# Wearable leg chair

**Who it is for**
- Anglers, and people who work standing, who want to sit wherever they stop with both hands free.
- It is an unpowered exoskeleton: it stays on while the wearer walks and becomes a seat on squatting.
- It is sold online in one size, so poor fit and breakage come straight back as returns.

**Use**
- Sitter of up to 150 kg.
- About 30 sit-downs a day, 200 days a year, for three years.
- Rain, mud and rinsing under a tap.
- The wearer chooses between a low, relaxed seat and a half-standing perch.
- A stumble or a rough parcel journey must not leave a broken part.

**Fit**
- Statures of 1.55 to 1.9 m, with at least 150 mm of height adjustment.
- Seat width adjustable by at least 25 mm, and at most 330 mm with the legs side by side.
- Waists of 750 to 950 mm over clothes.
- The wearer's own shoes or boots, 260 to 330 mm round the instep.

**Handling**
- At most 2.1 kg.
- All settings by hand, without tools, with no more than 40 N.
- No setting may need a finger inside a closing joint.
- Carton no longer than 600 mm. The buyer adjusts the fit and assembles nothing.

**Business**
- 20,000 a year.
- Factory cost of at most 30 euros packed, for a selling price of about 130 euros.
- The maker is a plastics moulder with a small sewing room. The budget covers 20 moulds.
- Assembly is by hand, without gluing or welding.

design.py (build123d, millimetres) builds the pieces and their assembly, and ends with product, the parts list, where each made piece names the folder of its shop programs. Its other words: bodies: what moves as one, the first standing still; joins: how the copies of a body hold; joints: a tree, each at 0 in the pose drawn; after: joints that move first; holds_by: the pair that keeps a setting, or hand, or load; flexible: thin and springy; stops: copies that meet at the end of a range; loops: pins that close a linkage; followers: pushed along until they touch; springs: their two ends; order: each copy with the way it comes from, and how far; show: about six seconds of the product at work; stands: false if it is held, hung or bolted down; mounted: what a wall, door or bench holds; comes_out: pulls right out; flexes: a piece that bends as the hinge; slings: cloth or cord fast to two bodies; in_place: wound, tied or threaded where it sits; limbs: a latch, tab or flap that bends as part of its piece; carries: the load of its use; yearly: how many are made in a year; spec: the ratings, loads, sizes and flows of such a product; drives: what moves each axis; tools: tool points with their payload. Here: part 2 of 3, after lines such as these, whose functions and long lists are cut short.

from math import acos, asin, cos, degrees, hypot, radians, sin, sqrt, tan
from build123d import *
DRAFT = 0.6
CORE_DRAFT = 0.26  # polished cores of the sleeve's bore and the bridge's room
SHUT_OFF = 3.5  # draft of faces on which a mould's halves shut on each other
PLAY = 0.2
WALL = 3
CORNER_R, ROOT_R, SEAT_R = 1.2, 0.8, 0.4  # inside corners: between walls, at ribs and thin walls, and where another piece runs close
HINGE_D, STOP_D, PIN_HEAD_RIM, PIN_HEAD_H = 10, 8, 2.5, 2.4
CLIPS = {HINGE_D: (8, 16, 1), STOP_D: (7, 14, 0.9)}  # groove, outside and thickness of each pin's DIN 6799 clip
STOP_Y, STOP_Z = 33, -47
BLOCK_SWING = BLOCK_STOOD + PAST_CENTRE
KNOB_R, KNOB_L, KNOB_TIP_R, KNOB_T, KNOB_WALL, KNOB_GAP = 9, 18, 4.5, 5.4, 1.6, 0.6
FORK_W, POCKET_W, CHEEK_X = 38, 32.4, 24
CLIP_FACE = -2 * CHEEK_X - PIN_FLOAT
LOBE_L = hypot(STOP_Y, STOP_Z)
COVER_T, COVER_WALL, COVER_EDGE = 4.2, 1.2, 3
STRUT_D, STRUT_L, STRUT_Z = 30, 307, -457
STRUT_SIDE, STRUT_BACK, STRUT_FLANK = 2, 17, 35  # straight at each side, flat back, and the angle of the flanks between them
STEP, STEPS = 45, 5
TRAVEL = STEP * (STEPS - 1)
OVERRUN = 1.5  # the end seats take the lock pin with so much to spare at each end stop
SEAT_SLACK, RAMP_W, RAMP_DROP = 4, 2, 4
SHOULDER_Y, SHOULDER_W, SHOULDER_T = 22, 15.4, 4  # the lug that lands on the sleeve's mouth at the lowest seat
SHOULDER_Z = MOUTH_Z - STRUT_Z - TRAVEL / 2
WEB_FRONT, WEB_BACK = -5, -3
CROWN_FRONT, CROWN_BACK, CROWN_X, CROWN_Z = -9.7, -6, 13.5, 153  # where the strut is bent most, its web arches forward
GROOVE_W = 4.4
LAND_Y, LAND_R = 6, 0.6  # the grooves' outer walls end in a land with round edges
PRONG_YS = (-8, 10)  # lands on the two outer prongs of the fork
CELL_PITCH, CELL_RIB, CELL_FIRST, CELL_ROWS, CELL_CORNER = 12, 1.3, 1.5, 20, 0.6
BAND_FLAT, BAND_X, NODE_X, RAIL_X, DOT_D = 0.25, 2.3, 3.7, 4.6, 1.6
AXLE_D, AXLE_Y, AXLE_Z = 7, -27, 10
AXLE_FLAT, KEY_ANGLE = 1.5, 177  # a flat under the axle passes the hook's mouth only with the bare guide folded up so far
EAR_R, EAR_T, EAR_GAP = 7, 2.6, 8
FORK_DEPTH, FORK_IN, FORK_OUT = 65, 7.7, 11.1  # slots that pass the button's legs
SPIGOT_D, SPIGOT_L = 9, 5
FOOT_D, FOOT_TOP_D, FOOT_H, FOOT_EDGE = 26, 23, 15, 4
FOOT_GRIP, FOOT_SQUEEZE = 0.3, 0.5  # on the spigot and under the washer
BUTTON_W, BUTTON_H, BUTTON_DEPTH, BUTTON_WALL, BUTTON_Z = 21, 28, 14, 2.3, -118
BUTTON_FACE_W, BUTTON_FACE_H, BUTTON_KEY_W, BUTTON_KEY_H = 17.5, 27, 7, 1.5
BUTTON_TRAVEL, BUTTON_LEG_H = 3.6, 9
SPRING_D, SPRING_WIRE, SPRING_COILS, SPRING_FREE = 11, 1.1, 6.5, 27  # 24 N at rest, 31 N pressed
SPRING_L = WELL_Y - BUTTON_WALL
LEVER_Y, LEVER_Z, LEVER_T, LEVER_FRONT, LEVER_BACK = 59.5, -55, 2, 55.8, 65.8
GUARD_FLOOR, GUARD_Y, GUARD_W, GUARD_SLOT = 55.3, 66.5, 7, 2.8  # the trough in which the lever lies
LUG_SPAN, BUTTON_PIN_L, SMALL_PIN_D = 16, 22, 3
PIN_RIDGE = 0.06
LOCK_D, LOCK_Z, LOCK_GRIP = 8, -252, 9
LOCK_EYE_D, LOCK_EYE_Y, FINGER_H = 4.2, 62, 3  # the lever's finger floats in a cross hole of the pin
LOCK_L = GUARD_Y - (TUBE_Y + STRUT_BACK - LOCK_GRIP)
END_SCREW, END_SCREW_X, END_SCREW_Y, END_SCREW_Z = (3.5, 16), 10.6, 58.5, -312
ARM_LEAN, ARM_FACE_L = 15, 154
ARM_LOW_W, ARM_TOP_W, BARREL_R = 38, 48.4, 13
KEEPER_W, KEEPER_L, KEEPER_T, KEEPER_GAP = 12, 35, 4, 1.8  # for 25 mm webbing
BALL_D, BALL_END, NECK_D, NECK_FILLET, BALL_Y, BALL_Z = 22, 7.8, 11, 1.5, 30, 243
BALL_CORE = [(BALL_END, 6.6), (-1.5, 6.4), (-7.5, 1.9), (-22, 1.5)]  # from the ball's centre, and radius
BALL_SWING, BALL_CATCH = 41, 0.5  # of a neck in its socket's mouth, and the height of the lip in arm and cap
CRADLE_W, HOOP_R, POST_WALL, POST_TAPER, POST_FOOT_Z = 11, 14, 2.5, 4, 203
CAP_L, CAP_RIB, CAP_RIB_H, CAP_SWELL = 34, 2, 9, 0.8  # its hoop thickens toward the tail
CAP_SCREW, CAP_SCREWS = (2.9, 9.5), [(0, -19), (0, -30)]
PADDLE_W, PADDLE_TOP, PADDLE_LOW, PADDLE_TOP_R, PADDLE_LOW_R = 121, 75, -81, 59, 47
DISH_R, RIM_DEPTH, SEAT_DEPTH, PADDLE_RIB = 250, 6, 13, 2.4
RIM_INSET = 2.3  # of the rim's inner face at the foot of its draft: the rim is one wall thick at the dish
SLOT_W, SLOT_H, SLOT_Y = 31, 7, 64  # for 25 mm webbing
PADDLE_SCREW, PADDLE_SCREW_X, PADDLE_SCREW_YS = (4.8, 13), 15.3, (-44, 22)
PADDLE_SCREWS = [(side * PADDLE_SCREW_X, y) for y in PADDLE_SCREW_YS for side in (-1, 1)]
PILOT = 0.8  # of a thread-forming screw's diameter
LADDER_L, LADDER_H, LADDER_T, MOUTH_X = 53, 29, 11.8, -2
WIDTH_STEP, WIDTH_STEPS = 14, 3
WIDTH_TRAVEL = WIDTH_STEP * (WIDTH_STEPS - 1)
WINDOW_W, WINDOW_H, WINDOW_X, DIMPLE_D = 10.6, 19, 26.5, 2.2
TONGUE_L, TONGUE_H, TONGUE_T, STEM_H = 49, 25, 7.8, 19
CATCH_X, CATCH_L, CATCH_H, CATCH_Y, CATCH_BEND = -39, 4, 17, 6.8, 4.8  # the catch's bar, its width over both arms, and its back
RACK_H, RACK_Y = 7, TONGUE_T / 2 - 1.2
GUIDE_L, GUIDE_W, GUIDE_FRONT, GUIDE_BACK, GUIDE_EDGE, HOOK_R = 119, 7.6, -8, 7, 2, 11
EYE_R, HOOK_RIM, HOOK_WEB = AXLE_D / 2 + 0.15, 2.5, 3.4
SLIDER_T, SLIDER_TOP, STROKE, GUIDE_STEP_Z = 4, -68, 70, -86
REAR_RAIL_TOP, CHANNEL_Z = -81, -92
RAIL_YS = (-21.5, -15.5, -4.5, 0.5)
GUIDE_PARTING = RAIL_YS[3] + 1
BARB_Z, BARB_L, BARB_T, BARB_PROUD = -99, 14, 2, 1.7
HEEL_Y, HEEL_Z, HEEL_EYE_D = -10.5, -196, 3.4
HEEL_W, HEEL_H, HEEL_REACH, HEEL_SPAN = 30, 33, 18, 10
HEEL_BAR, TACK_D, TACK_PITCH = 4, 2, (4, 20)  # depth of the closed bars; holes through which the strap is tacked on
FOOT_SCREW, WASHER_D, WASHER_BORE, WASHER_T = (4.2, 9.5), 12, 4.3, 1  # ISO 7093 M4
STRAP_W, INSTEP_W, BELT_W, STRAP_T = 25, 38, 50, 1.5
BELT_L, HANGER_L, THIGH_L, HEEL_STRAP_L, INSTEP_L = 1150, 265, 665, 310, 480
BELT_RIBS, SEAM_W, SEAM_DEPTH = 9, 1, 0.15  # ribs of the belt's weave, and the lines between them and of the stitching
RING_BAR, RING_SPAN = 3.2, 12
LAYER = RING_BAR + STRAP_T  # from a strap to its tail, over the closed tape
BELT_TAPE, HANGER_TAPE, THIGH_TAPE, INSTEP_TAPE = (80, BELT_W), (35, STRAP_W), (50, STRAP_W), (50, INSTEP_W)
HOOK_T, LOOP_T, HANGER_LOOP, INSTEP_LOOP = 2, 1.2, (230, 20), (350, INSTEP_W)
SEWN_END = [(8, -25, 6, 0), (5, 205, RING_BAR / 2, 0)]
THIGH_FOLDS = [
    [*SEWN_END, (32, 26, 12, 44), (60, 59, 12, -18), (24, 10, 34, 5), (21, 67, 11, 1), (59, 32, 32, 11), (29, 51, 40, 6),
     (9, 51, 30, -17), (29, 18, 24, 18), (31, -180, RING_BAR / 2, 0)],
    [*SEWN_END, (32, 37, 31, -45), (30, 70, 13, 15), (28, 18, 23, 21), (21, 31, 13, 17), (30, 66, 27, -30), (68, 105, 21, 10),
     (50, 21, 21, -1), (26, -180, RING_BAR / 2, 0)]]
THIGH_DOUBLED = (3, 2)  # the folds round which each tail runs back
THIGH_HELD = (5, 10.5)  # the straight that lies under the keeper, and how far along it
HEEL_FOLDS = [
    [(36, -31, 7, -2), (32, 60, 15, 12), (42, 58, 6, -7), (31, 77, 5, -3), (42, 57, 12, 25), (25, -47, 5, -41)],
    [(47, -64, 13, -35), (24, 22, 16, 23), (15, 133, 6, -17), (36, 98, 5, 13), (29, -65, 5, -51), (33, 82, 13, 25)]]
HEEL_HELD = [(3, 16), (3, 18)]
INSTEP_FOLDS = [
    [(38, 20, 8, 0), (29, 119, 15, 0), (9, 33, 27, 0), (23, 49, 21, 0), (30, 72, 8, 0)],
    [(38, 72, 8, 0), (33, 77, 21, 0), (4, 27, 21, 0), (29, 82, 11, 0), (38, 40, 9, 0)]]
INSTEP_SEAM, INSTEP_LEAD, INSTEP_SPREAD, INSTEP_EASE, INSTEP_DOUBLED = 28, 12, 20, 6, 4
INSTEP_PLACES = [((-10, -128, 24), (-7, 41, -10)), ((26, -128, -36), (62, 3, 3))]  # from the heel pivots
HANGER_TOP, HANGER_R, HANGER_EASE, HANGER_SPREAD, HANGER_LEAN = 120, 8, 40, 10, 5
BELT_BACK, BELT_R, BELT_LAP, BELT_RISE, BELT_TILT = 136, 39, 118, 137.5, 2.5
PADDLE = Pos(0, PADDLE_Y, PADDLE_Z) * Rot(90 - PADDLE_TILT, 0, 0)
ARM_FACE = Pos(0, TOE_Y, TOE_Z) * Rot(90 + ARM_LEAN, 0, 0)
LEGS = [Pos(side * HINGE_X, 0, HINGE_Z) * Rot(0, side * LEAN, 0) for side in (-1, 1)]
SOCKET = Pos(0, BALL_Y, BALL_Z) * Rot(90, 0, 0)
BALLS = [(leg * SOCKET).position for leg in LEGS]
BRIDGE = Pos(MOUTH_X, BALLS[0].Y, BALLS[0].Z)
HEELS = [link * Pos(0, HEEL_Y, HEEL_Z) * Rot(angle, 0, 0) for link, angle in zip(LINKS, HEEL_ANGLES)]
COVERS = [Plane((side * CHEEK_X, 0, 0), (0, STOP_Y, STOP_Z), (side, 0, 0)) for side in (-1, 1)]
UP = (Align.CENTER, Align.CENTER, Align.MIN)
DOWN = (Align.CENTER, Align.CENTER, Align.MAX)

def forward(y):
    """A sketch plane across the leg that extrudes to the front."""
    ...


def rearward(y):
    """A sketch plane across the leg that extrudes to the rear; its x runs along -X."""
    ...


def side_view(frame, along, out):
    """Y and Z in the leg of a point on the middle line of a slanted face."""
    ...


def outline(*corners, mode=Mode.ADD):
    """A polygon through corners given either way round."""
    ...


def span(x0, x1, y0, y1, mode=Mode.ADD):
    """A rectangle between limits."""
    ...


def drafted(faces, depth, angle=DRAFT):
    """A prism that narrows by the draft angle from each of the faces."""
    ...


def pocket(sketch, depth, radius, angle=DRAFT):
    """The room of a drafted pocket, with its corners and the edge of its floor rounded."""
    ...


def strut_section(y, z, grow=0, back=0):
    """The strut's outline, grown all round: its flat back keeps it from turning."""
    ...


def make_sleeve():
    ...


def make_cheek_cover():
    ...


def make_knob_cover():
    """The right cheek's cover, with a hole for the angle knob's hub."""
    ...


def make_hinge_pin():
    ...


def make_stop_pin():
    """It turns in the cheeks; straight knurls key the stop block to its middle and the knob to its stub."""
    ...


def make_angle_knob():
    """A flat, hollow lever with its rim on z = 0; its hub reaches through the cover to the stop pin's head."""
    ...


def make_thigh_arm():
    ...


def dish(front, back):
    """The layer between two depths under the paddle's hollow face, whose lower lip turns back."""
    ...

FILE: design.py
def paddle_blank(inset, angle=1.5):
    """The paddle's outline, drafted toward its face."""
    with BuildPart() as blank:
        with BuildSketch(Plane.XY.offset(-20)) as plan:
            span(inset - PADDLE_W / 2, PADDLE_W / 2 - inset, PADDLE_LOW + inset, PADDLE_TOP - inset)
            fillet(plan.vertices().group_by(Axis.Y)[-1], PADDLE_TOP_R - inset)
            fillet(plan.vertices().group_by(Axis.Y)[0], PADDLE_LOW_R - inset)
        extrude(amount=40, taper=angle)
    return blank.part


def ball_seat(side):
    """The room for a bridge ball in the half socket on that side of z = 0: a flared mouth each way for its neck, and a way out over a low lip."""
    throat = NECK_D / 2 / cos(radians(BALL_SWING))
    mouth = throat + CRADLE_W * tan(radians(BALL_SWING))
    with BuildPart() as seat:
        with BuildSketch():
            Circle((BALL_D + PLAY) / 2)
            outline((-CRADLE_W, 0), (CRADLE_W, 0), (CRADLE_W, mouth), (0, throat), (-CRADLE_W, mouth))
            span(-BALL_D, BALL_D, -BALL_D, 0, Mode.SUBTRACT)
        revolve(axis=Axis.X)
        with Locations((0, 0, -side * (BALL_CATCH + PLAY))):
            Cylinder(BALL_D / 2 + PLAY, 2 * CRADLE_W, rotation=(0, side * 90, 0))
    return seat.part


def make_seat_paddle():
    with BuildPart() as paddle:
        add(paddle_blank(0))
        add(dish(0, RIM_DEPTH), mode=Mode.INTERSECT)
        front = [f for f in paddle.faces() if f.normal_at().Z > 0.5]
        fillet([e for f in front for e in f.edges() if sum(e in g.edges() for g in front) == 1], 2)
        add(paddle_blank(RIM_INSET, SHUT_OFF) & dish(WALL, 20), mode=Mode.SUBTRACT)

        # Ribs and screw bosses on the back
        with BuildPart():
            with BuildSketch(Plane.XY.offset(10).reverse()):
                with Locations([(0, -y) for y in range(PADDLE_SCREW_YS[0], PADDLE_SCREW_YS[1] + 1, 22)]):
                    Rectangle(PADDLE_W, PADDLE_RIB + 0.5)
                with GridLocations(2 * PADDLE_SCREW_X, 0, 2, 1):
                    Rectangle(PADDLE_RIB + 0.5, 112)
            extrude(amount=10 + SEAT_DEPTH, taper=DRAFT)
            with BuildSketch(Plane.XZ):
                outline((-ARM_TOP_W / 2, -SEAT_DEPTH), (ARM_TOP_W / 2, -SEAT_DEPTH), (PADDLE_W / 2 + 10, 11), (-PADDLE_W / 2 - 10, 11))
            extrude(amount=PADDLE_W, both=True, mode=Mode.INTERSECT)
            with BuildSketch(Plane.YZ):
                outline((33, -SEAT_DEPTH), (57, -2), (57, -SEAT_DEPTH))
            extrude(amount=PADDLE_W, both=True, mode=Mode.SUBTRACT)
            with Locations((0, 0, -SEAT_DEPTH)), Locations(PADDLE_SCREWS):
                Cone(PADDLE_SCREW[0], PADDLE_SCREW[0] + 0.2, SEAT_DEPTH, align=UP)
            add(paddle_blank(WALL / 2) & dish(WALL / 2, 30), mode=Mode.INTERSECT)
        with Locations([Pos(x, y, -SEAT_DEPTH) * Rot(180, 0, 0) for x, y in PADDLE_SCREWS]):
            CounterSinkHole(PILOT * PADDLE_SCREW[0] / 2, PADDLE_SCREW[0] / 2, PADDLE_SCREW[1] - WALL + 0.8)

        # Slot for the hanger strap, and notch for the arm's brow
        with BuildSketch(Plane.XY.offset(-20)):
            with Locations((0, SLOT_Y)):
                RectangleRounded(SLOT_W + 0.7, SLOT_H + 0.7, 3)
        extrude(amount=30, taper=1, mode=Mode.SUBTRACT)
        with BuildSketch(Plane.XY.offset(10).reverse()):
            span(-ARM_TOP_W / 2 - 0.4, ARM_TOP_W / 2 + 0.4, 62.5, 100)
        extrude(amount=30, taper=1, mode=Mode.SUBTRACT)
    return paddle.part


def make_socket_cap():
    """A springy jaw over a bridge ball, screwed down by its ribbed tail alone. It lies under z = 0, with the ball at the origin."""
    with BuildPart() as cap:
        with BuildSketch(Plane.YZ):  # a rib on each side of the screws' heads
            outline((0, -1), (-4, -HOOP_R), (CAP_SCREWS[0][1], -CAP_RIB_H), (-CAP_L, -WALL - 1), (-CAP_L, -1))
        extrude(amount=CRADLE_W, both=True)
        with BuildSketch(Plane.XY.reverse()):
            Rectangle(CRADLE_W - 2 * CAP_RIB, 3 * CAP_L)
        extrude(amount=HOOP_R, taper=-DRAFT, mode=Mode.SUBTRACT)
        with BuildSketch(Plane.YZ):
            with Locations((-CAP_SWELL, 0)):
                Circle(HOOP_R + CAP_SWELL)
            span(-CAP_L, 0, -WALL, 0)
        extrude(amount=CRADLE_W, both=True)
        with BuildSketch(Plane.XY.reverse()):
            span(-CRADLE_W / 2, CRADLE_W / 2, -2 * HOOP_R, CAP_L - PLAY)
        extrude(amount=HOOP_R + 1, taper=1, mode=Mode.INTERSECT)
        add(ball_seat(-1), mode=Mode.SUBTRACT)
        with Locations(CAP_SCREWS):
            Hole(CAP_SCREW[0] / 2 + 0.15)
    return cap.part


def bridge_stem(root, ball, height, taper):
    """A shank with round edges, from a bridge half to its neck and ball."""
    way = 1 if ball > root else -1
    neck, start = ball - way * (BALL_D / 2 + 2), root - way * 2
    with BuildPart() as stem:
        with BuildSketch(Plane.XZ):
            half = [(start, height / 2), (neck - way * taper, height / 2), (neck, NECK_D / 2 - 1.5)]
            outline(*half, *[(x, -z) for x, z in half[::-1]])
        extrude(amount=TONGUE_T / 2 - 0.2, both=True)
        fillet([e for e in stem.edges().filter_by(Plane.XZ) if abs(e.center().X - start) > 0.1], 2.6)
        with BuildSketch(Plane.XZ.shift_origin((ball, 0, 0))) as half:
            Circle(BALL_D / 2)
            outline((0, 0), (0, NECK_D / 2), (-way * (BALL_D + 1), NECK_D / 2), (-way * (BALL_D + 4), 2.5), (-way * (BALL_D + 4), 0))
            span(-BALL_D, BALL_D, -BALL_D, 0, Mode.SUBTRACT)
            span(way * BALL_END, way * BALL_D, 0, BALL_D, Mode.SUBTRACT)
            fillet(half.vertices().sort_by_distance((-way * BALL_D / 2, NECK_D / 2))[0], NECK_FILLET)
        revolve(axis=Axis.X)
        with BuildSketch(Plane.XZ.shift_origin((ball, 0, 0))):  # a core from the end keeps the wall even and the neck a closed tube
            outline(*[(way * x, r) for x, r in ((BALL_END, 0), *BALL_CORE, (BALL_CORE[-1][0], 0))])
        revolve(axis=Axis.X, mode=Mode.SUBTRACT)
    return stem.part


def bridge_windows(depth):
    """Three windows through a bridge half, drafted from both faces."""
    with BuildPart() as windows:
        for way in (-1, 1):
            with BuildSketch(Plane((WINDOW_X, way * depth / 2, 0), (1, 0, 0), (0, -way, 0))):
                with GridLocations(WIDTH_STEP, 0, WIDTH_STEPS, 1):
                    RectangleRounded(WINDOW_W, WINDOW_H, 1.5)
            extrude(amount=depth / 2, taper=1)
    return windows.part


def ladder_room():
    """The tongue's room, and its way in past the catch and under the catch's tab."""
    lead, bar = 60, CATCH_X - CATCH_L / 2
    grow = 0.3 + 2 * lead * tan(radians(CORE_DRAFT))
    with BuildPart() as room:
        with BuildSketch(Plane.YZ.offset(-lead)):
            Rectangle(TONGUE_T + grow, TONGUE_H + grow)
        extrude(amount=lead + TONGUE_L + 1, taper=CORE_DRAFT)
        with BuildSketch():
            outline((bar, 0), (bar, CATCH_Y + 0.4), (-lead, CATCH_Y + 7), (-lead, 0))
        extrude(amount=TONGUE_H / 2, both=True)
    return room.part


def make_bridge_ladder():
    """A sheath for the tongue. Behind it, two springy arms hold a bar in the tongue's rack; only a pull on their tab frees it."""
    bar = CATCH_X - CATCH_L / 2
    with BuildPart() as ladder:
        with BuildSketch(Plane.XZ) as side:
            span(0, LADDER_L, -LADDER_H / 2, LADDER_H / 2)
            fillet(side.vertices().group_by(Axis.X)[-1], 4)
        extrude(amount=LADDER_T / 2, both=True, taper=1)
        add(bridge_windows(LADDER_T), mode=Mode.SUBTRACT)
        faces = ladder.faces().sort_by(Axis.Y)
        fillet(faces[0].edges() + faces[-1].edges(), 1)
        with BuildSketch(rearward(-LADDER_T / 2)):  # a dimple in the upper rail over each rung
            with Locations((-WINDOW_X, (LADDER_H + WINDOW_H) / 4 - 0.5)), GridLocations(WIDTH_STEP, 0, WIDTH_STEPS + 1, 1):
                Circle(DIMPLE_D / 2)
        extrude(amount=0.4, taper=10, mode=Mode.SUBTRACT)
        add(bridge_stem(LADDER_L, BALLS[1].X - MOUTH_X, NECK_D + 3, 6))
        with BuildPart():  # catch
            with BuildSketch():
                outline((4.6, TONGUE_T / 2), (4.6, LADDER_T / 2 - 0.5), (1, CATCH_Y), (bar + CATCH_L + 3, CATCH_Y), (bar + 1, CATCH_Y + 2.8),
                        (bar - 12, CATCH_Y + 6.6), (bar - 12, TONGUE_T / 2))
            extrude(amount=CATCH_H, both=True)
            with BuildSketch(Plane((0, TONGUE_T / 2, 0), (1, 0, 0), (0, 1, 0))) as plan:
                span(bar - 9, 6, -CATCH_H / 2, CATCH_H / 2)
                fillet(plan.vertices().group_by(Axis.X)[0], 4)
            extrude(amount=12, taper=1, mode=Mode.INTERSECT)
            with BuildSketch(forward(CATCH_Y + 3)):
                with Locations(((bar + CATCH_L - 0.2) / 2, 0)):
                    RectangleRounded(-bar - CATCH_L, RACK_H + 0.8, 0.5)
            extrude(amount=CATCH_Y + 3, taper=DRAFT, mode=Mode.SUBTRACT)
        add(ladder_room(), mode=Mode.SUBTRACT)
    return ladder.part


def make_bridge_tongue():
    """A stiff frame whose windows lie behind the ladder's; the rack on the back of its stem has a square seat for each width."""
    last = CATCH_X + WIDTH_TRAVEL + CATCH_L / 2
    with BuildPart() as tongue:
        with BuildSketch(Plane.YZ.offset(-1)):
            Rectangle(TONGUE_T, TONGUE_H)
        extrude(amount=TONGUE_L + 1, taper=CORE_DRAFT)
        chamfer(tongue.edges().group_by(Axis.X)[-1], 1.5)
        add(bridge_windows(TONGUE_T), mode=Mode.SUBTRACT)
        with BuildSketch(Plane.XZ):  # a slot cores out the root
            with Locations((2.6, 0)):
                RectangleRounded(4.8, WINDOW_H - 2, 1)
        extrude(amount=TONGUE_T, both=True, taper=-1, mode=Mode.SUBTRACT)
        with BuildPart():  # flange that meets the ladder's mouth
            with BuildSketch(Plane.XZ):
                with Locations((-WALL / 2, 0)):
                    RectangleRounded(WALL, LADDER_H + 1, 1)
            extrude(amount=LADDER_T / 2, both=True, taper=1)
            with BuildSketch(forward(LADDER_T / 2)):
                Rectangle(4 * WALL, CATCH_H + 1.5)
            extrude(amount=(LADDER_T - TONGUE_T) / 2 + 0.2, taper=1, mode=Mode.SUBTRACT)
        add(bridge_stem(-WALL, BALLS[0].X - MOUTH_X, STEM_H, 14))
        with BuildSketch(Plane((0, -TONGUE_T / 2, 0), (1, 0, 0), (0, 1, 0))):  # hollow between the stem's round edges
            with Locations(((CATCH_X - 10.5) / 2, 0)):
                RectangleRounded(4 - CATCH_X, STEM_H - 9, 2)
        extrude(amount=TONGUE_T - 2.6, taper=10, mode=Mode.SUBTRACT)
        with BuildPart():  # rack, with a ramp that lifts the catch as the halves are pushed together
            with BuildSketch():
                outline((-0.6, RACK_Y), (-0.6, TONGUE_T / 2), (last + 1.5, CATCH_Y), (CATCH_X - 6, CATCH_Y), (CATCH_X - 6.5, RACK_Y))
                for k in range(WIDTH_STEPS):
                    x, half = CATCH_X + k * WIDTH_STEP, CATCH_L / 2 + PLAY
                    outline((x - half, RACK_Y + 0.5), (x + half, RACK_Y + 0.5), (x + half + 0.05, CATCH_Y), (x - half - 0.05, CATCH_Y), mode=Mode.SUBTRACT)
            extrude(amount=RACK_H, both=True)
            with BuildSketch(rearward(RACK_Y)):
                Rectangle(2 * LADDER_L, RACK_H)
            extrude(amount=CATCH_Y, taper=2, mode=Mode.INTERSECT)
    return tongue.part


def axle_window():
    """The way through the strut by which the mould reaches the back and the flat of the axle."""
    key = Pos(0, AXLE_Y, AXLE_Z) * Rot(-KEY_ANGLE, 0, 0)
    low, top = side_view(key, sqrt(AXLE_D ** 2 / 4 - AXLE_FLAT ** 2), AXLE_FLAT), (AXLE_Y, AXLE_Z + AXLE_D / 2)
    with BuildPart() as window:
        with BuildSketch(Plane.YZ):
            outline(low, top, (STRUT_D, top[1] + 0.65), (STRUT_D, low[1] - 0.65))
        extrude(amount=EAR_GAP, both=True)
        with BuildSketch(forward(STRUT_D)):
            Rectangle(EAR_GAP + 1.7, 4 * AXLE_Z)
        extrude(amount=STRUT_D - AXLE_Y + AXLE_D, taper=DRAFT, mode=Mode.INTERSECT)
    return window.part


def strut_lattice():
    """The cells on the strut's front: crossed ribs each side of a band of blind holes."""
    r, fork = STRUT_D / 2, STRUT_L - FORK_DEPTH
    rows = [CELL_FIRST + k * CELL_PITCH for k in range(CELL_ROWS)]
    side = CELL_PITCH / 2 ** 0.5 - CELL_RIB
    tip = side / 2 ** 0.5
    with BuildSketch() as cells:
        with Locations([(NODE_X + i * CELL_PITCH / 2, z + (i + 1) % 2 * CELL_PITCH / 2) for i in range(3) for z in [*rows, rows[-1] + CELL_PITCH]]):
            Rectangle(side, side, rotation=45)
        span(RAIL_X, r + 1, 2, fork - 2, Mode.INTERSECT)
        span(0, EAR_GAP / 2 + EAR_T + 0.3, 0, AXLE_Z + 11, Mode.SUBTRACT)
        add([cell for cell in cells.faces() if cell.area > 7], mode=Mode.REPLACE)
        fillet([v for v in cells.vertices() if v.X < RAIL_X + 1 and CROWN_Z < v.Y < fork - 2.1], CELL_CORNER)
        mirror(about=Plane.YZ)
        with Locations([(0, z) for z in rows[2:]]):
            SlotOverall(2 * tip - 1, 2 * BAND_X, rotation=90)
        with Locations((0, (fork + STRUT_L) / 2 - 4)):
            SlotOverall(FORK_DEPTH, 2 * BAND_X + 3, rotation=90)
        for z, high in ((4, 3.2), (AXLE_Z + 7.5, 3.4)):  # between the ears
            with Locations((0, z)):
                Rectangle(6.8, high)
    with BuildPart() as crown:
        with BuildSketch(Plane.XY.offset(CROWN_Z)):
            with BuildLine():
                ThreePointArc((-CROWN_X, WEB_FRONT), (0, CROWN_FRONT), (CROWN_X, WEB_FRONT))
                Polyline((CROWN_X, WEB_FRONT), (0, 0), (-CROWN_X, WEB_FRONT))
            make_face()
        extrude(amount=STRUT_L, both=True)
    with BuildSketch(rearward(-r - 0.5)) as dots:
        with Locations([(way * (BAND_X - DOT_D / 2), z + CELL_PITCH / 2) for z in rows[2:-1] for way in (-1, 1)]):
            Circle(DOT_D / 2)
    prisms = drafted((rearward(-r - 0.5) * cells.sketch).faces(), r + 0.5 + WEB_FRONT)
    return [*[cell - crown.part if cell.center().Z > CROWN_Z else cell for cell in prisms], *drafted(dots.sketch.faces(), 4, 1)]


def strut_lands():
    """What is left off the outer walls of the grooves and of the fork, where they would run out into the round outside."""
    r, fork, inner = STRUT_D / 2, STRUT_L - FORK_DEPTH, END_SCREW_X + GROOVE_W / 2 - 0.1
    outer = [(sqrt(r ** 2 - (y - STRUT_SIDE) ** 2) + 0.03, y) for y in (LAND_Y, LAND_Y - 1)]
    with BuildPart() as waste:
        with BuildSketch() as end:
            outline((END_SCREW_X - 2, STRUT_BACK), (inner - 1.2, LAND_Y - 1), (inner, LAND_Y - 1), (inner, LAND_Y), *outer, (r, LAND_Y - 1), (r, STRUT_BACK))
            fillet(end.vertices().group_by(Axis.Y)[1], LAND_R)
        extrude(amount=fork)
        split(bisect_by=Plane((0, LAND_Y, fork - 8), z_dir=(0, -1, 2)), keep=Keep.BOTTOM)
        with BuildSketch(Plane.YZ.offset(FORK_OUT - 0.5)):
            for y in PRONG_YS:
                outline((y, fork + 4), (y, STRUT_L), (1.5 * y, STRUT_L), (1.5 * y, fork))
        extrude(amount=r)
        mirror(about=Plane.YZ)
    return waste.part

def make_strut():
    r, fork = STRUT_D / 2, STRUT_L - FORK_DEPTH
    seat_r = (LOCK_D + 0.3) / 2
    seats = [LOCK_Z - STRUT_Z - TRAVEL / 2 + k * STEP for k in range(STEPS)]
    lows = [seats[0] - seat_r - OVERRUN, *[z - seat_r for z in seats[1:]]]
    tops = [*[low - WALL for low in lows[1:]], seats[-1] + seat_r + SEAT_SLACK]
    groove = [END_SCREW_Z - STRUT_Z + way * ((TRAVEL + END_SCREW[0]) / 2 + OVERRUN) for way in (-1, 1)]
    with BuildPart() as strut:
        extrude(strut_section(0, 0), amount=STRUT_L, dir=(0, 0, 1))
        chamfer(strut.edges().filter_by(Plane.XY), 0.8)
        with BuildSketch(Plane.YZ):  # flat of the middle band, and draft on the top end
            span(-r - 1, BAND_FLAT - r, 0, STRUT_L)
            outline((-20, STRUT_L - 0.4), (STRUT_SIDE / 2, STRUT_L), (20, STRUT_L - 0.4), (20, STRUT_L + 1), (-20, STRUT_L + 1))
        extrude(amount=STRUT_D, both=True, mode=Mode.SUBTRACT)
        with BuildPart():  # shoulder
            with BuildSketch(Plane.YZ):
                outline((STRUT_BACK, SHOULDER_Z - 24), (SHOULDER_Y, SHOULDER_Z - 6), (SHOULDER_Y, SHOULDER_Z), (STRUT_BACK, SHOULDER_Z))
            extrude(amount=r, both=True)
            with BuildSketch(rearward(STRUT_BACK)):
                span(-SHOULDER_W / 2, SHOULDER_W / 2, 0, SHOULDER_Z)
            extrude(amount=r, taper=DRAFT, mode=Mode.INTERSECT)

        # Back: five lock seats between two deep rails, pockets, and the end screw's groove
        for low, top in zip(lows, tops):
            with BuildSketch(forward(STRUT_BACK), mode=Mode.PRIVATE) as seat:
                with Locations((0, (low + top) / 2)):
                    Rectangle(2 * seat_r + 0.2, top - low + 0.1)
                fillet(seat.vertices().group_by(Axis.Y)[-1], 1)
                fillet(seat.vertices().group_by(Axis.Y)[0], seat_r - 0.1)
            add(drafted(seat.sketch.faces(), STRUT_BACK - (CROWN_BACK if low > CROWN_Z else WEB_BACK)), mode=Mode.SUBTRACT)
        with BuildSketch(forward(SHOULDER_Y), mode=Mode.PRIVATE) as pockets:
            middle = (SHOULDER_Z + lows[0]) / 2
            for low, top in ((AXLE_Z + 6.5, SHOULDER_Z - SHOULDER_T), (SHOULDER_Z + 0.2, middle - 1), (middle + 1, lows[0] - WALL)):
                with Locations((0, (low + top) / 2)):
                    RectangleRounded(11, top - low, 1.5)
            for way in (-1, 1):
                for low, top in ((WALL, 27), (29, groove[0] - WALL), groove):
                    with Locations((way * END_SCREW_X, (low + top) / 2)):
                        RectangleRounded(GROOVE_W + 0.2, top - low + 0.3, 1.5)
        add(drafted(pockets.sketch.faces(), SHOULDER_Y - WEB_BACK), mode=Mode.SUBTRACT)
        with BuildSketch(forward(WEB_BACK)):  # dimples in the grooves core out the corners beside the middle seat
            with Locations([(way * (END_SCREW_X - 0.8), lows[STEPS // 2]) for way in (-1, 1)]):
                SlotOverall(6, 2.4, rotation=90)
        extrude(amount=2.2, taper=1, mode=Mode.SUBTRACT)
        with BuildPart():  # a ramp above each seat but the top one lets the pin down below the square face that is to catch it
            with BuildSketch(Plane.YZ):
                for z, top in zip(seats[:-1], tops):
                    foot, floor = z + seat_r + SEAT_SLACK, (CROWN_BACK if z > CROWN_Z else WEB_BACK) - 0.5
                    outline((floor, foot - 0.2), (STRUT_BACK - RAMP_DROP, foot), (STRUT_BACK, top - 0.5), (STRUT_BACK, top + 1), (floor, top + 1))
            extrude(amount=r, both=True)
            with BuildSketch(rearward(CROWN_FRONT)):
                span(-RAMP_W / 2 - 0.2, RAMP_W / 2 + 0.2, 0, STRUT_L)
            extrude(amount=STRUT_D, taper=DRAFT, mode=Mode.INTERSECT)
        for plane in (rearward(-STRUT_BACK), forward(STRUT_BACK + STRUT_SIDE)):
            with BuildSketch(plane, mode=Mode.PRIVATE) as slots:
                with Locations((0, fork + FORK_DEPTH)), GridLocations(FORK_IN + FORK_OUT, 0, 2, 1):
                    SlotOverall(2 * FORK_DEPTH, FORK_OUT - FORK_IN + 0.4, rotation=90)
            add(drafted(slots.sketch.faces(), STRUT_BACK + STRUT_SIDE / 2), mode=Mode.SUBTRACT)
        add(strut_lands(), mode=Mode.SUBTRACT)

        # Ears and axle for the link
        with BuildPart():
            with BuildSketch(Plane.YZ):
                with Locations((AXLE_Y, AXLE_Z)):
                    Circle(EAR_R)
                outline((AXLE_Y - 1.5, AXLE_Z + EAR_R - 0.2), (-8, AXLE_Z + 11), (-8, 1), (AXLE_Y, AXLE_Z - EAR_R))
                with Locations((AXLE_Y + 5, 1.5)):
                    SlotOverall(14, 4.4, rotation=8)
            extrude(amount=r, both=True)
            with BuildSketch(forward(-8)):
                for way in (-1, 1):
                    span(way * (EAR_GAP / 2 - 0.1), way * (EAR_GAP / 2 + EAR_T + 0.2), -5, 30)
            extrude(amount=32, taper=DRAFT, mode=Mode.INTERSECT)
        add(axle_window(), mode=Mode.SUBTRACT)
        with BuildSketch(Pos(0, AXLE_Y, AXLE_Z) * Rot(-KEY_ANGLE, 0, 0) * Plane.YZ.location):
            Circle(AXLE_D / 2)
            span(-AXLE_D, AXLE_D, AXLE_FLAT, AXLE_D, Mode.SUBTRACT)
        extrude(amount=(EAR_GAP + EAR_T) / 2, both=True)

        with BuildSketch(forward(STRUT_BACK), mode=Mode.PRIVATE) as sole:
            with Locations((0, 3.6)):
                RectangleRounded(12, 2.4, 1)
        add(drafted(sole.sketch.faces(), STRUT_BACK + WEB_FRONT), mode=Mode.SUBTRACT)

        # Spigot for the foot
        Cone(SPIGOT_D / 2 - 0.2, SPIGOT_D / 2, SPIGOT_L, align=DOWN)
        with Locations(Pos(0, 0, -SPIGOT_L) * Rot(180, 0, 0)):
            CounterSinkHole(PILOT * FOOT_SCREW[0] / 2, FOOT_SCREW[0] / 2, FOOT_SCREW[1] + 0.5)
        with BuildSketch():  # two cores beside it, under the foot
            with Locations((0, -2)), GridLocations(SPIGOT_D + 2.8, 0, 2, 1):
                Circle(1.2)
        extrude(amount=4.5, taper=1, mode=Mode.SUBTRACT)
        add(strut_lattice(), mode=Mode.SUBTRACT)
    return strut.part


def make_foot():
    """Rubber of 85 Shore A. Its washer is screwed down on the strut's spigot, well above the floor."""
    recess, bore, floor = WASHER_D / 2 + 0.25, (SPIGOT_D - FOOT_GRIP) / 2, -SPIGOT_L - FOOT_SQUEEZE
    with BuildPart() as foot:
        with BuildSketch(Plane.XZ) as half:
            outline((bore, 0), (FOOT_TOP_D / 2, 0), (FOOT_D / 2 + 0.4, -FOOT_H), (recess + 0.3, -FOOT_H), (recess, floor), (bore - 0.2, floor))
            fillet(half.vertices().sort_by(Axis.X)[-1], FOOT_EDGE)
            with Locations((recess + 1.6, -FOOT_H)):  # tread groove
                Circle(0.5, mode=Mode.SUBTRACT)
        revolve(axis=Axis.Z)
    return foot.part


def make_button():
    """The cap's face lies at y = 0; two legs reach through the sleeve to the lock lever."""
    with BuildPart() as button:
        for y, width, high in ((0, BUTTON_FACE_W, BUTTON_FACE_H), (BUTTON_DEPTH, BUTTON_W, BUTTON_H)):
            with BuildSketch(forward(y)):
                RectangleRounded(width, high, 1.8)
        loft(ruled=True)
        fillet(button.edges().group_by(Axis.Y)[0], 1.2)
        with BuildSketch(forward(BUTTON_DEPTH)):  # key on the top
            with Locations((0, BUTTON_H / 2)):
                RectangleRounded(BUTTON_KEY_W, 2 * BUTTON_KEY_H, 0.8)
        extrude(amount=BUTTON_DEPTH - 3, taper=1)
        with Locations((0, -4.6, BUTTON_FACE_H / 2 + 1.6)):  # nail notch in the upper edge
            Sphere(6, mode=Mode.SUBTRACT)
        with BuildSketch(forward(BUTTON_DEPTH), mode=Mode.PRIVATE) as mouth:
            RectangleRounded(BUTTON_W - 2 * BUTTON_WALL, BUTTON_H - 2 * BUTTON_WALL + 1, 2.6)
        add(pocket(mouth.sketch, BUTTON_DEPTH - BUTTON_WALL, CORNER_R, 6), mode=Mode.SUBTRACT)
        with BuildSketch(rearward(BUTTON_WALL)):  # cross that centres the spring
            Rectangle(SPRING_D - 2 * SPRING_WIRE - 0.6, 1.4)
            Rectangle(1.4, SPRING_D - 2 * SPRING_WIRE - 0.6)
        extrude(amount=6, taper=1)
        with BuildSketch(rearward(BUTTON_DEPTH)):
            with GridLocations(BUTTON_W - BUTTON_WALL, 0, 2, 1):
                Rectangle(BUTTON_WALL, BUTTON_LEG_H)
        extrude(amount=LEVER_Y + 3.8 - BUTTON_DEPTH, taper=DRAFT)
        chamfer(button.edges().group_by(Axis.Y)[-1].filter_by(Axis.X), 1.5)
        with Locations((0, LEVER_Y, 0)):
            Cylinder((SMALL_PIN_D + PLAY) / 2, BUTTON_W + 2, rotation=(0, 90, 0), mode=Mode.SUBTRACT)
    return button.part


def lever_outline():
    """Corners of the lever as (y, z, radius) from its pivot: deepest at the button, with a toe to rest on and a finger for the lock pin."""
    top, end, half = LEVER_Z + 3.7, LOCK_Z + LOCK_D + 2, FINGER_H / 2
    corners = [(LEVER_FRONT, top, 3), (LEVER_BACK - 2.4, top, 3), (LEVER_BACK, BUTTON_Z, 20), (LOCK_EYE_Y + half, end + 40, 20),
               (LOCK_EYE_Y + half, LOCK_Z - 2, 1), (LOCK_EYE_Y - half, LOCK_Z - 2, 1), (LOCK_EYE_Y - half, end, 1.5),
               (GUARD_FLOOR, end + 1, 1), (GUARD_FLOOR, end + 7, 1), (LEVER_FRONT + 3, end + 11, 3), (LEVER_FRONT, BUTTON_Z - 10, 20)]
    return [(y - LEVER_Y, z - LEVER_Z, radius) for y, z, radius in corners]


def make_lock_lever():
    """A steel blade on edge. It hangs from its pivot at the origin; the button pushes it a third of the way down."""
    with BuildPart() as lever:
        with BuildSketch(Plane.YZ) as side:
            outline(*[corner[:2] for corner in lever_outline()])
            for y, z, radius in lever_outline():
                fillet(side.vertices().sort_by_distance((y, z))[0], radius)
            with Locations((0, 0), (0, BUTTON_Z - LEVER_Z)):
                Circle(SMALL_PIN_D / 2, mode=Mode.SUBTRACT)
        extrude(amount=LEVER_T / 2, both=True)
    return lever.part


def lock_pin_profile():
    r = LOCK_D / 2
    return [(0, -LOCK_L), (r - 0.5, -LOCK_L), (r, 0.8 - LOCK_L), (r, -0.4), (r - 0.4, 0), (0, 0)]


def make_lock_pin():
    """Guided by the sleeve alone; the lever drives it both ways by its cross hole."""
    with BuildPart() as pin:
        with BuildSketch(Plane.XZ):
            outline(*lock_pin_profile())
        revolve(axis=Axis.Z)
        with Locations((0, 0, LOCK_EYE_Y - GUARD_Y)):
            Cylinder(LOCK_EYE_D / 2, 2 * LOCK_D, rotation=(90, 0, 0), mode=Mode.SUBTRACT)
    return pin.part


def ring(outside, bore, height):
    with BuildPart() as part:
        with BuildSketch():
            Circle(outside / 2)
            Circle(bore / 2, mode=Mode.SUBTRACT)
        extrude(amount=height)
    return part.part


def make_lock_spring():
    return ring(SPRING_D, SPRING_D - 2 * SPRING_WIRE, SPRING_L)


def guide_channel():
    """The channel in the guide's back, in which the slider's rear rail runs."""
    with BuildSketch(forward(GUIDE_BACK + 1)) as mouth:
        span(-SLIDER_T / 2 - 0.45, SLIDER_T / 2 + 0.45, CHANNEL_Z, REAR_RAIL_TOP + STROKE + 0.15)
    return pocket(mouth.sketch, GUIDE_BACK + 1 - RAIL_YS[2] + PLAY, ROOT_R)


def guide_window():
    """The opening through the guide's step, whose lower face stops the slider's barb and whose floor keeps it from splaying."""
    with BuildPart() as window:
        with BuildSketch(rearward(RAIL_YS[1])):
            span(-SLIDER_T / 2 - 0.4, SLIDER_T / 2 + 0.4, BARB_Z - PLAY, GUIDE_STEP_Z - 2.5)
        extrude(amount=RAIL_YS[3] + BARB_PROUD + PLAY - RAIL_YS[1], taper=DRAFT)
        for level, radius in ((0, PLAY), (-1, ROOT_R)):  # the barb's square end seats between the lower corners
            fillet(window.edges().filter_by(Plane.XZ, reverse=True).group_by(Axis.Z)[level], radius)
    return window.part


def guide_tunnel():
    """The closed way for the rear rail at the guide's lower end."""
    with BuildPart() as tunnel:
        with BuildSketch(Plane.XY.offset(-GUIDE_L - 1)):
            span(-SLIDER_T / 2 - 0.4, SLIDER_T / 2 + 0.4, RAIL_YS[2] - 0.4, RAIL_YS[3] + 0.4)
        extrude(amount=GUIDE_L + 1.5 + BARB_Z, taper=DRAFT)
        fillet(tunnel.edges().filter_by(Plane.XY, reverse=True), SEAT_R)
    return tunnel.part


def make_link_guide():
    """Its rigid hook goes over the axle's flat before the slider is fitted; the slider then keeps it from folding up so far again."""
    step_top, step_front = GUIDE_STEP_Z, RAIL_YS[1] + PLAY
    with BuildPart() as guide:
        with BuildSketch(Plane.YZ) as side:
            Circle(HOOK_R)
            span(GUIDE_FRONT, 2 * HOOK_R, -2 * HOOK_R, HOOK_R - PLAY, Mode.INTERSECT)  # flat in front, and on top for the gate
            fillet(side.vertices().sort_by_distance((GUIDE_FRONT, HOOK_R))[0], 2 * GUIDE_EDGE)
            outline((GUIDE_PARTING, -GUIDE_L), (GUIDE_BACK, 0.1 - GUIDE_L), (GUIDE_BACK, -20), (GUIDE_BACK - 2, 0),
                    (GUIDE_FRONT, 0), (GUIDE_FRONT, step_top), (step_front, step_top - 0.1), (step_front, 0.2 - GUIDE_L))
            fillet(side.vertices().sort_by_distance((GUIDE_BACK, -HOOK_R))[0], GUIDE_EDGE)  # the hook's neck
        extrude(amount=GUIDE_W, both=True)
        with BuildSketch(Plane.XY):
            half = [(GUIDE_W / 2 - abs(y) * tan(radians(DRAFT)), GUIDE_PARTING + y) for y in (-20, 0, 20)]
            outline(*half, *[(-x, y) for x, y in half[::-1]])
        extrude(amount=2 * GUIDE_L, both=True, mode=Mode.INTERSECT)
        with BuildSketch(Plane.YZ):  # eye, and a mouth under the hook's overhanging lip
            lip, sill = AXLE_FLAT + PLAY / 2, -(AXLE_D + PLAY) / 2
            Circle(EYE_R)
            outline((0, sill), (0, lip), (GUIDE_FRONT + 1, lip), (GUIDE_FRONT - 1, lip + 1), (GUIDE_FRONT - 1, sill - 0.3))
        extrude(amount=GUIDE_W, both=True, mode=Mode.SUBTRACT)
        fillet([e for e in guide.edges().filter_by(Axis.Z) if abs(e.center().Y - GUIDE_FRONT) < 0.01 and e.center().Z < 0], GUIDE_EDGE)
        for way in (-1, 1):  # a groove in each side cores out the hook
            with BuildPart(mode=Mode.SUBTRACT) as groove:
                with BuildSketch(Plane((way * GUIDE_W / 2, 0, 0), (0, 1, 0), (-way, 0, 0))):
                    with BuildLine(mode=Mode.PRIVATE):
                        arc = CenterArc((0, 0), (EYE_R + HOOK_R) / 2, -125, 250)
                    SlotArc(arc, HOOK_R - EYE_R - 2 * HOOK_RIM)
                extrude(amount=(GUIDE_W - HOOK_WEB) / 2)
                fillet(groove.edges().group_by(Axis((0, 0, 0), (way, 0, 0)))[0], ROOT_R)
        for room in (guide_channel(), guide_window(), guide_tunnel()):
            add(room, mode=Mode.SUBTRACT)

        # Cores in the step and behind the tunnel
        for plane, depth in ((rearward(step_front), 8), (forward(GUIDE_BACK), 3.8)):
            with BuildSketch(plane, mode=Mode.PRIVATE) as mouth:
                span(-1.8, 1.8, 2.5 - GUIDE_L, BARB_Z - 2.5)
            add(pocket(mouth.sketch, depth, ROOT_R, 1), mode=Mode.SUBTRACT)
    return guide.part


def make_link_slider():
    """A hairpin of two rails that straddles the guide's step; a barb on the rear rail springs out past the guide's tunnel and keeps it on."""
    front, slot_front, slot_back, back = RAIL_YS
    root = HEEL_Z + 6
    with BuildPart() as slider:
        with BuildSketch(Plane.YZ) as side:
            outline((front, SLIDER_TOP), (front, root), (HEEL_Y - 4, HEEL_Z - 5), (HEEL_Y + 4, HEEL_Z - 5), (back, root), (back, SLIDER_TOP))
            fillet([v for v in side.vertices() if v.Y < SLIDER_TOP - 1], 5)
            span(slot_front, slot_back, root, 0, Mode.SUBTRACT)
            span(slot_front, back + 1, REAR_RAIL_TOP, 0, Mode.SUBTRACT)
            fillet([v for v in side.vertices() if v.Y > GUIDE_STEP_Z or abs(v.Y - root) < 0.01], 1.5)
            with Locations((HEEL_Y, HEEL_Z)):  # a loose eye, so that the shoe can also rock sideways
                Circle(HEEL_EYE_D / 2, mode=Mode.SUBTRACT)
        extrude(amount=SLIDER_T / 2, both=True)
        chamfer([e for f in slider.faces().filter_by(Axis.X) for e in f.outer_wire().edges()], 0.6)
        with BuildSketch(Plane.YZ):  # barb and the room into which it bends
            outline((back - BARB_T - 0.2, BARB_Z + BARB_L), (back - BARB_T - 0.2, BARB_Z - 1), (back + 1, BARB_Z - 7), (back + 1, BARB_Z + BARB_L))
        extrude(amount=SLIDER_T, both=True, mode=Mode.SUBTRACT)
        with BuildSketch(Plane.YZ):
            outline((back - 0.7, REAR_RAIL_TOP - 1), (back + 0.1, BARB_Z + BARB_L), (back + BARB_PROUD, BARB_Z), (back + BARB_PROUD - BARB_T, BARB_Z),
                    (back + 0.6 - BARB_T, BARB_Z + BARB_L))
        extrude(amount=SLIDER_T / 2, both=True)
    return slider.part


def make_heel_fitting():
    """A clevis on the slider's end, at the origin; the heel strap is threaded behind two closed bars, and tacked to the pad."""
    pad, bars = -HEEL_REACH, -HEEL_REACH - KEEPER_GAP
    with BuildPart() as fitting:
        with BuildSketch(forward(pad + WALL)):
            RectangleRounded(HEEL_W, HEEL_H, 4)
        extrude(amount=WALL + KEEPER_GAP + HEEL_BAR, taper=1)
        fillet(fitting.edges().group_by(Axis.Y)[0], 1)
        with BuildSketch(rearward(bars - HEEL_BAR)):
            Rectangle(HEEL_W - 8, STRAP_W + 2)
        extrude(amount=HEEL_BAR + KEEPER_GAP, taper=1, mode=Mode.SUBTRACT)
        add(heel_ways(), mode=Mode.SUBTRACT)
        with BuildSketch(rearward(pad)):
            with GridLocations(*TACK_PITCH, 2, 2):
                Circle(TACK_D / 2)
        extrude(amount=WALL, taper=1, mode=Mode.SUBTRACT)
        with BuildPart():
            with BuildSketch(Plane.YZ):
                Circle(4.5)
                outline((0, -4.5), (0, 4.5), (pad + 2, 7), (pad + 2, -7))
            extrude(amount=HEEL_SPAN, both=True)
            with BuildSketch(rearward(pad + 2)):
                for way in (-1, 1):
                    span(way * (SLIDER_T / 2 + 0.35), way * (HEEL_SPAN / 2 + 0.15), -8, 8)
            extrude(amount=HEEL_REACH + 4, taper=DRAFT, mode=Mode.INTERSECT)
        Cylinder((SMALL_PIN_D + PLAY) / 2, 2 * HEEL_SPAN, rotation=(0, 90, 0), mode=Mode.SUBTRACT)
    return fitting.part


def heel_ways():
    """The two ways for the heel strap behind the fitting's bars."""
    with BuildPart() as ways:
        with BuildSketch(forward(WALL - HEEL_REACH)):
            for way in (-1, 1):
                span(way * (HEEL_W / 2 - 7), way * HEEL_W, -STRAP_W / 2 - 1.3, STRAP_W / 2 + 1.3)
        extrude(amount=WALL + KEEPER_GAP, taper=SHUT_OFF)
    return ways.part


def fold_frame(start, fold, part):
    """The frame of the fold's line, a part of the way round it: X along the strap, Z out of its face."""
    straight, angle, radius, skew = fold
    middle = (radius + STRAP_T / 2) * (1 if angle > 0 else -1)
    drift = -middle * radians(angle * part) * tan(radians(skew))
    return start * Pos(straight, 0, 0) * Rot(0, 0, skew) * Pos(0, drift, middle) * Rot(0, -angle * part, 0) * Pos(0, 0, -middle)


def straights(folds):
    """The frame at the start of each straight of a strap."""
    frames = [Location()]
    for fold in folds:
        frames.append(fold_frame(frames[-1], fold, 1) * Rot(0, 0, -fold[3]))
    return frames


def fold_length(angle, radius, skew):
    return radians(abs(angle)) * (radius + STRAP_T / 2) / cos(radians(skew))


def tail_length(folds, length):
    """What is left of a strap's cut length after its last fold."""
    return length - sum(straight + fold_length(*fold) for straight, *fold in folds)


def doubled(folds, count):
    """The folds of a strap whose tail runs back from the adjuster along the outside of its loop."""
    tail, aside, ahead = [], 0, 0
    for k in range(1, count + 1):
        _, angle, radius, skew = folds[-k - 1]
        tail.append((folds[-k][0] - ahead + aside * tan(radians(skew)), -angle, radius + LAYER, -skew))
        aside += LAYER * radians(angle) * sin(radians(skew))
        ahead = aside * tan(radians(skew))
    return [*folds, *tail]


def strap(folds, length, width, tape=None, seam=0):
    """A straight length of webbing, laid through its folds; a box stitch shows over its sewn end, or over the tape under its tail."""
    def section(frame, skew=0):
        return Face.make_rect(width / cos(radians(skew)), STRAP_T, Plane(frame * Plane.YZ.location))

    def sides(solid, *ends):
        return [face for face in solid.faces() if all((face.center() - end.center()).length > 0.1 for end in ends)]

    with BuildPart() as band:
        end, back = section(Location()), 0
        skin = [end]
        for start, fold in zip(straights(folds), [*folds, (tail_length(folds, length), 0, 0, 0)]):
            straight, angle, _, skew = fold
            slant, count = width / 2 * tan(radians(skew)), 3 + abs(angle) // 20
            sections = [section(fold_frame(start, fold, k / count), skew) for k in range(count + 1)]
            with BuildSketch(Plane(start).offset(-STRAP_T / 2), mode=Mode.PRIVATE) as flat:
                outline((back, -width / 2), (straight + slant, -width / 2), (straight - slant, width / 2), (-back, width / 2))
            skin += sides(extrude(flat.sketch, amount=STRAP_T, mode=Mode.PRIVATE), end, sections[0])
            skin += sides(loft(sections, mode=Mode.PRIVATE), sections[0], sections[-1]) if angle else sections[:1]
            end, back = sections[-1], slant
        add(Solid(Shell(skin)).fix())
        if tape or seam:
            place = tape_place(folds, length, tape) if tape else straights(folds)[len(SEWN_END)] * Pos((RING_SPAN + seam) / 2, 0, 0)
            with BuildSketch(Plane(place).offset(-STRAP_T / 2)):
                box = Rectangle((seam or tape[0]) - 4, width - 6)
                Rectangle(box.width - 2 * SEAM_W, width - 6 - 2 * SEAM_W, mode=Mode.SUBTRACT)
            extrude(amount=SEAM_DEPTH, both=True, mode=Mode.SUBTRACT)
    return band.part


def hanger_folds():
    """Down behind the paddle, through its slot, and back up on to itself. Only its top 20 mm are sewn to the belt, so its tail can go up between them."""
    turn = radians(HANGER_SPREAD)
    wide = (HANGER_R + STRAP_T / 2) * cos(turn) - (HANGER_EASE + STRAP_T / 2) * (1 - cos(turn))
    slope = (wide - LAYER / 2) / sin(turn)
    return [(HANGER_TOP, -HANGER_SPREAD, HANGER_EASE, 0), (slope, 180 + 2 * HANGER_SPREAD, HANGER_R, 0), (slope, -HANGER_SPREAD, HANGER_EASE, 0)]


def instep_folds(loop):
    """Sewn round one bar of its buckle, laid round the shoe, through the buckle, and back along its own loop tape."""
    turn, bar, ease = radians(INSTEP_SPREAD), LAYER / 2 + LOOP_T, INSTEP_EASE + STRAP_T / 2
    slope = (bar * (1 + cos(turn)) - ease * (1 - cos(turn)) - LAYER) / sin(turn)
    back = (bar + ease) * sin(turn) + slope * cos(turn)
    tail = doubled([*loop, (INSTEP_LEAD - back, -180, 0, 0)], INSTEP_DOUBLED)[-INSTEP_DOUBLED:]
    return [(INSTEP_SEAM, *SEWN_END[0][1:]), SEWN_END[1], *loop,
            (INSTEP_LEAD, -180 - INSTEP_SPREAD, RING_BAR / 2 + LOOP_T, 0), (slope, INSTEP_SPREAD, INSTEP_EASE, 0), *tail]


def belt_folds():
    """Rolled up twice round; its outer end closes at the back, between the hangers."""
    step = STRAP_T / 2 + 0.4
    return [(BELT_LAP, 180, BELT_R - step, 0), (BELT_BACK, 180, BELT_R, 0), (BELT_BACK, 180, BELT_R + step, 0), (BELT_BACK, 180, BELT_R + step + LAYER / 2, 0)]


STRAPS = {
    "waist_belt": (belt_folds(), BELT_L, BELT_W, BELT_TAPE),
    "hanger_strap": (hanger_folds(), HANGER_L, STRAP_W, HANGER_TAPE),
    "left_thigh_strap": (doubled(THIGH_FOLDS[0], THIGH_DOUBLED[0]), THIGH_L, STRAP_W, THIGH_TAPE),
    "right_thigh_strap": (doubled(THIGH_FOLDS[1], THIGH_DOUBLED[1]), THIGH_L, STRAP_W, THIGH_TAPE),
    "left_heel_strap": (HEEL_FOLDS[0], HEEL_STRAP_L, STRAP_W, None),
    "right_heel_strap": (HEEL_FOLDS[1], HEEL_STRAP_L, STRAP_W, None),
    "left_instep_strap": (instep_folds(INSTEP_FOLDS[0]), INSTEP_L, INSTEP_W, None),
    "right_instep_strap": (instep_folds(INSTEP_FOLDS[1]), INSTEP_L, INSTEP_W, None),
}


def centre_line(folds, length):
    """The middle of a strap whose folds have no skew."""
    frames = straights(folds)
    with BuildLine(mode=Mode.PRIVATE) as path:
        for start, fold in zip(frames, folds):
            bend = [fold_frame(start, fold, part).position for part in (0, 0.5, 1)]
            Line(start.position, bend[0])
            ThreePointArc(*bend)
        Line(frames[-1].position, (frames[-1] * Pos(tail_length(folds, length), 0, 0)).position)
    return path.wire()


def make_waist_belt():
    """Its weave has ribs along the outer face."""
    with BuildPart() as belt:
        with BuildSketch(Plane.YZ):
            Rectangle(BELT_W, STRAP_T)
            with Locations((0, -STRAP_T / 2)), GridLocations(BELT_W / BELT_RIBS, 0, BELT_RIBS - 1, 1):
                outline((-SEAM_W, -SEAM_DEPTH), (SEAM_W, -SEAM_DEPTH), (0, SEAM_DEPTH), mode=Mode.SUBTRACT)
        sweep(path=centre_line(belt_folds(), BELT_L))
    return belt.part


def make_hanger_strap():
    return strap(*STRAPS["hanger_strap"])


def make_left_thigh_strap():
    return strap(*STRAPS["left_thigh_strap"])


def make_right_thigh_strap():
    return strap(*STRAPS["right_thigh_strap"])


def make_left_heel_strap():
    return strap(*STRAPS["left_heel_strap"])


def make_right_heel_strap():
    return strap(*STRAPS["right_heel_strap"])


def make_left_instep_strap():
    return strap(*STRAPS["left_instep_strap"], seam=INSTEP_SEAM)


def make_right_instep_strap():
    return strap(*STRAPS["right_instep_strap"], seam=INSTEP_SEAM)


def held_at(folds, straight, along):
    """Brings a place on one straight of a strap to the origin."""
    return (straights(folds)[straight] * Pos(along, 0, 0)).inverse()


def turn_back(folds):
    """The last fold at which a strap doubles back, and the face that lies inside it."""
    index = max(k for k, fold in enumerate(folds) if abs(fold[1]) >= 180)
    return index, 1 if folds[index][1] > 0 else -1


def ring_place(folds):
    """Where the adjuster lies whose two bars a strap's ends wrap."""
    frames, (index, _) = straights(folds), turn_back(folds)
    sewn, free = frames[len(SEWN_END)] * Pos(0, 0, LAYER / 2), frames[index + 1] * Pos(0, 0, -folds[index][2] - STRAP_T / 2)
    along = sewn.position - free.position
    return Plane((sewn.position + free.position) / 2, along, along.cross(sewn.y_axis.direction)).location


def tape_place(folds, length, tape):
    """Where the hook tape lies under a strap's free end; Z points into the tape."""
    return straights(folds)[-1] * Pos(tail_length(folds, length) - tape[0] / 2, 0, 0) * Rot(0 if turn_back(folds)[1] > 0 else 180, 0, 0)


def closed_tape(length, width):
    """Hook tape, as thick as it lies with the plush on which it is closed."""
    with BuildPart() as tape:
        with Locations((0, 0, STRAP_T / 2)):
            Box(length, width, RING_BAR, align=UP)
    return tape.part


def tape_run(name, tape, thick, short=0):
    """Tape sewn along the face that a strap closes on, ending so far short of its free end."""
    folds, length, *_ = STRAPS[name]
    path, face = centre_line(folds, length).trim(1 - (short + tape[0]) / length, 1 - short / length), turn_back(folds)[1]
    with BuildPart() as run:
        with BuildSketch(Plane(path @ 0, (0, 1, 0), path % 0)):
            span(-tape[1] / 2, tape[1] / 2, face * STRAP_T / 2, face * (STRAP_T / 2 + thick))
        sweep(path=path)
    return run.part


def adjuster(width):
    """Loop buckle for webbing of that width."""
    with BuildPart() as buckle:
        with BuildSketch(Plane.XZ.offset(width / 2 + 1)):
            SlotCenterToCenter(RING_SPAN, RING_BAR + 3)
        extrude(amount=3)
        fillet(buckle.edges().filter_by(Plane.XZ), 1)
        mirror(about=Plane.XZ)
        with GridLocations(RING_SPAN, 0, 2, 1):
            Cylinder(RING_BAR / 2 - 0.05, width + 4, rotation=(90, 0, 0))
    return buckle.part


HANGER_EYES = [(leg * PADDLE * Pos(0, SLOT_Y + SLOT_H / 2 + HANGER_R - 2.2, -1)).position for leg in LEGS]


def tapping_screw(d, length):
    """Pan-head thread-forming screw with a cross recess."""
    head, high = 0.95 * d, 0.83 * d
    with BuildPart() as screw:
        with BuildSketch(Plane.XZ):
            outline((0, -length), (0.1 * d, -length), (d / 2, 0.8 * d - length), (d / 2, 0), (head, 0), (head, 0.58 * high), (0.65 * head, high), (0, high))
        revolve(axis=Axis.Z)
        with BuildSketch(Plane.XY.offset(high)):
            Rectangle(d, 0.2 * d)
            Rectangle(0.2 * d, d)
        extrude(amount=-high / 2, mode=Mode.SUBTRACT)
    return screw.part


def dowel(d, length):
    """ISO 8742: grooved over its middle third, with plain ends."""
    with BuildPart() as pin:
        Cylinder(d / 2, length)
        chamfer(pin.edges().filter_by(GeomType.CIRCLE), d / 10)
        Cylinder((d + PIN_RIDGE) / 2, length / 3)
    return pin.part


def rivet(d, grip):
    """As set, with a round head at each end."""
    head, high = 0.875 * d, 0.6 * d
    with BuildPart() as part:
        with BuildSketch(Plane.XZ):
            with BuildLine():
                TangentArc((0, high), (head, 0), tangent=(1, 0))
                Polyline((head, 0), (d / 2, 0), (d / 2, -grip), (head, -grip))
                TangentArc((0, -grip - high), (head, -grip), tangent=(1, 0))
                Line((0, -grip - high), (0, high))
            make_face()
        revolve(axis=Axis.Z)
    return part.part


def circlip(groove, outside, thick):
    with BuildPart() as clip:
        with BuildSketch():
            Circle(outside / 2)
            Circle(groove / 2, mode=Mode.SUBTRACT)
            span(0, outside, -0.415 * groove, 0.415 * groove, Mode.SUBTRACT)
        extrude(amount=thick)
    return clip.part


if __name__ == "__main__":
    def copies(piece, frames, *places):
        return [frame * place * piece for frame in frames for place in places or [Location()]]

    def tapes(places, *names):
        return [place * tape_place(folds, length, tape) * closed_tape(*tape) for place, (folds, length, _, tape) in zip(places, map(STRAPS.get, names))]

    along_x, along_y, inverted = Rot(0, 90, 0), Rot(-90, 0, 0), Rot(180, 0, 0)
    paddles = [leg * PADDLE for leg in LEGS]
    sockets = [leg * SOCKET for leg in LEGS]
    hinge, stop = (Pos(CHEEK_X, y, z) * along_x for y, z in ((0, 0), (STOP_Y, STOP_Z)))
    washer = Pos(0, 0, -SPIGOT_L - WASHER_T)
    eye = (straights(hanger_folds())[2] * Pos(0, 0, HANGER_R + STRAP_T / 2)).position
    hangers = [Pos(at) * Rot(-BELT_TILT, -side * HANGER_LEAN, 0) * Rot(90, 0, -90) * Pos(-eye) for side, at in zip((-1, 1), HANGER_EYES)]
    belt = (Pos(0, HANGER_EYES[0].Y, HANGER_EYES[0].Z) * Rot(-BELT_TILT, 0, 0) * Pos(0, eye.Z - STRAP_T - LOOP_T, BELT_RISE) * Rot(90, 0, 180)
            * held_at(belt_folds(), 2, BELT_BACK / 2))
    keeper = ARM_FACE * Pos(0, ARM_FACE_L - KEEPER_L / 2, KEEPER_GAP / 2)
    thighs = [leg * keeper * Rot(0, 0, turn) * held_at(folds, *THIGH_HELD) for leg, folds, turn in zip(LEGS, THIGH_FOLDS, (0, 180))]
    pad = Pos(0, -HEEL_REACH - STRAP_T / 2, 0) * Rot(90, 0, 0)
    heels = [heel * pad * held_at(folds, *held) for heel, folds, held in zip(HEELS, HEEL_FOLDS, HEEL_HELD)]
    insteps = [heel * Pos(at) * Rot(*turn) * inverted * held_at(instep_folds(loop), len(SEWN_END), 0)
               for heel, (at, turn), loop in zip(HEELS, INSTEP_PLACES, INSTEP_FOLDS)]
    assembly = Compound(children=[
        belt * make_waist_belt(),  # Waist belt-1
        *copies(make_hanger_strap(), hangers),  # Hanger strap
        thighs[0] * make_left_thigh_strap(),  # Left thigh strap-1
        thighs[1] * make_right_thigh_strap(),  # Right thigh strap-1
        heels[0] * make_left_heel_strap(),  # Left heel strap-1
        heels[1] * make_right_heel_strap(),  # Right heel strap-1
        insteps[0] * make_left_instep_strap(),  # Left instep strap-1
        insteps[1] * make_right_instep_strap(),  # Right instep strap-1
        *copies(adjuster(STRAP_W), [place * ring_place(folds) for place, folds in zip(thighs, THIGH_FOLDS)]),  # Thigh adjuster

        *copies(adjuster(INSTEP_W), [place * ring_place(instep_folds(loop)) for place, loop in zip(insteps, INSTEP_FOLDS)]),  # Instep adjuster
        *tapes([belt], "waist_belt"),  # Belt tape
        *tapes(thighs, "left_thigh_strap", "right_thigh_strap"),  # Thigh tape
        *copies(tape_run("hanger_strap", HANGER_TAPE, HOOK_T), hangers),  # Hanger tape
        *copies(tape_run("hanger_strap", HANGER_LOOP, LOOP_T, HANGER_TAPE[0]), hangers),  # Hanger loop tape
        insteps[0] * tape_run("left_instep_strap", INSTEP_TAPE, HOOK_T),  # Left instep tape-1
        insteps[1] * tape_run("right_instep_strap", INSTEP_TAPE, HOOK_T),  # Right instep tape-1
        insteps[0] * tape_run("left_instep_strap", INSTEP_LOOP, LOOP_T, INSTEP_TAPE[0]),  # Left instep loop tape-1
        insteps[1] * tape_run("right_instep_strap", INSTEP_LOOP, LOOP_T, INSTEP_TAPE[0]),  # Right instep loop tape-1
        *copies(make_seat_paddle(), paddles),  # Seat paddle
        *copies(make_thigh_arm(), LEGS),  # Thigh arm
        *copies(tapping_screw(*PADDLE_SCREW), paddles, *[Pos(x, y, -SEAT_DEPTH - WALL) * inverted for x, y in PADDLE_SCREWS]),  # Paddle screw
        *copies(make_socket_cap(), sockets),  # Socket cap
        *copies(tapping_screw(*CAP_SCREW), sockets, *[Pos(x, y, -WALL) * inverted for x, y in CAP_SCREWS]),  # Cap screw
        BRIDGE * make_bridge_ladder(),  # Bridge ladder-1
        BRIDGE * make_bridge_tongue(),  # Bridge tongue-1
        *copies(make_sleeve(), LEGS),  # Sleeve
        *copies(make_cheek_cover(), LEGS, COVERS[0].location),  # Cheek cover
        *copies(make_knob_cover(), LEGS, COVERS[1].location),  # Knob cover
        *copies(make_angle_knob(), LEGS, COVERS[1].location * Pos(LOBE_L, 0, COVER_T + KNOB_GAP) * Rot(0, 0, BLOCK_SWING / 2)),  # Angle knob
        *copies(make_hinge_pin(), LEGS, hinge),  # Hinge pin
        *copies(circlip(*CLIPS[HINGE_D]), LEGS, hinge * Pos(0, 0, CLIP_FACE - CLIPS[HINGE_D][2])),  # Circlip
        *copies(make_stop_pin(), LEGS, stop),  # Stop pin
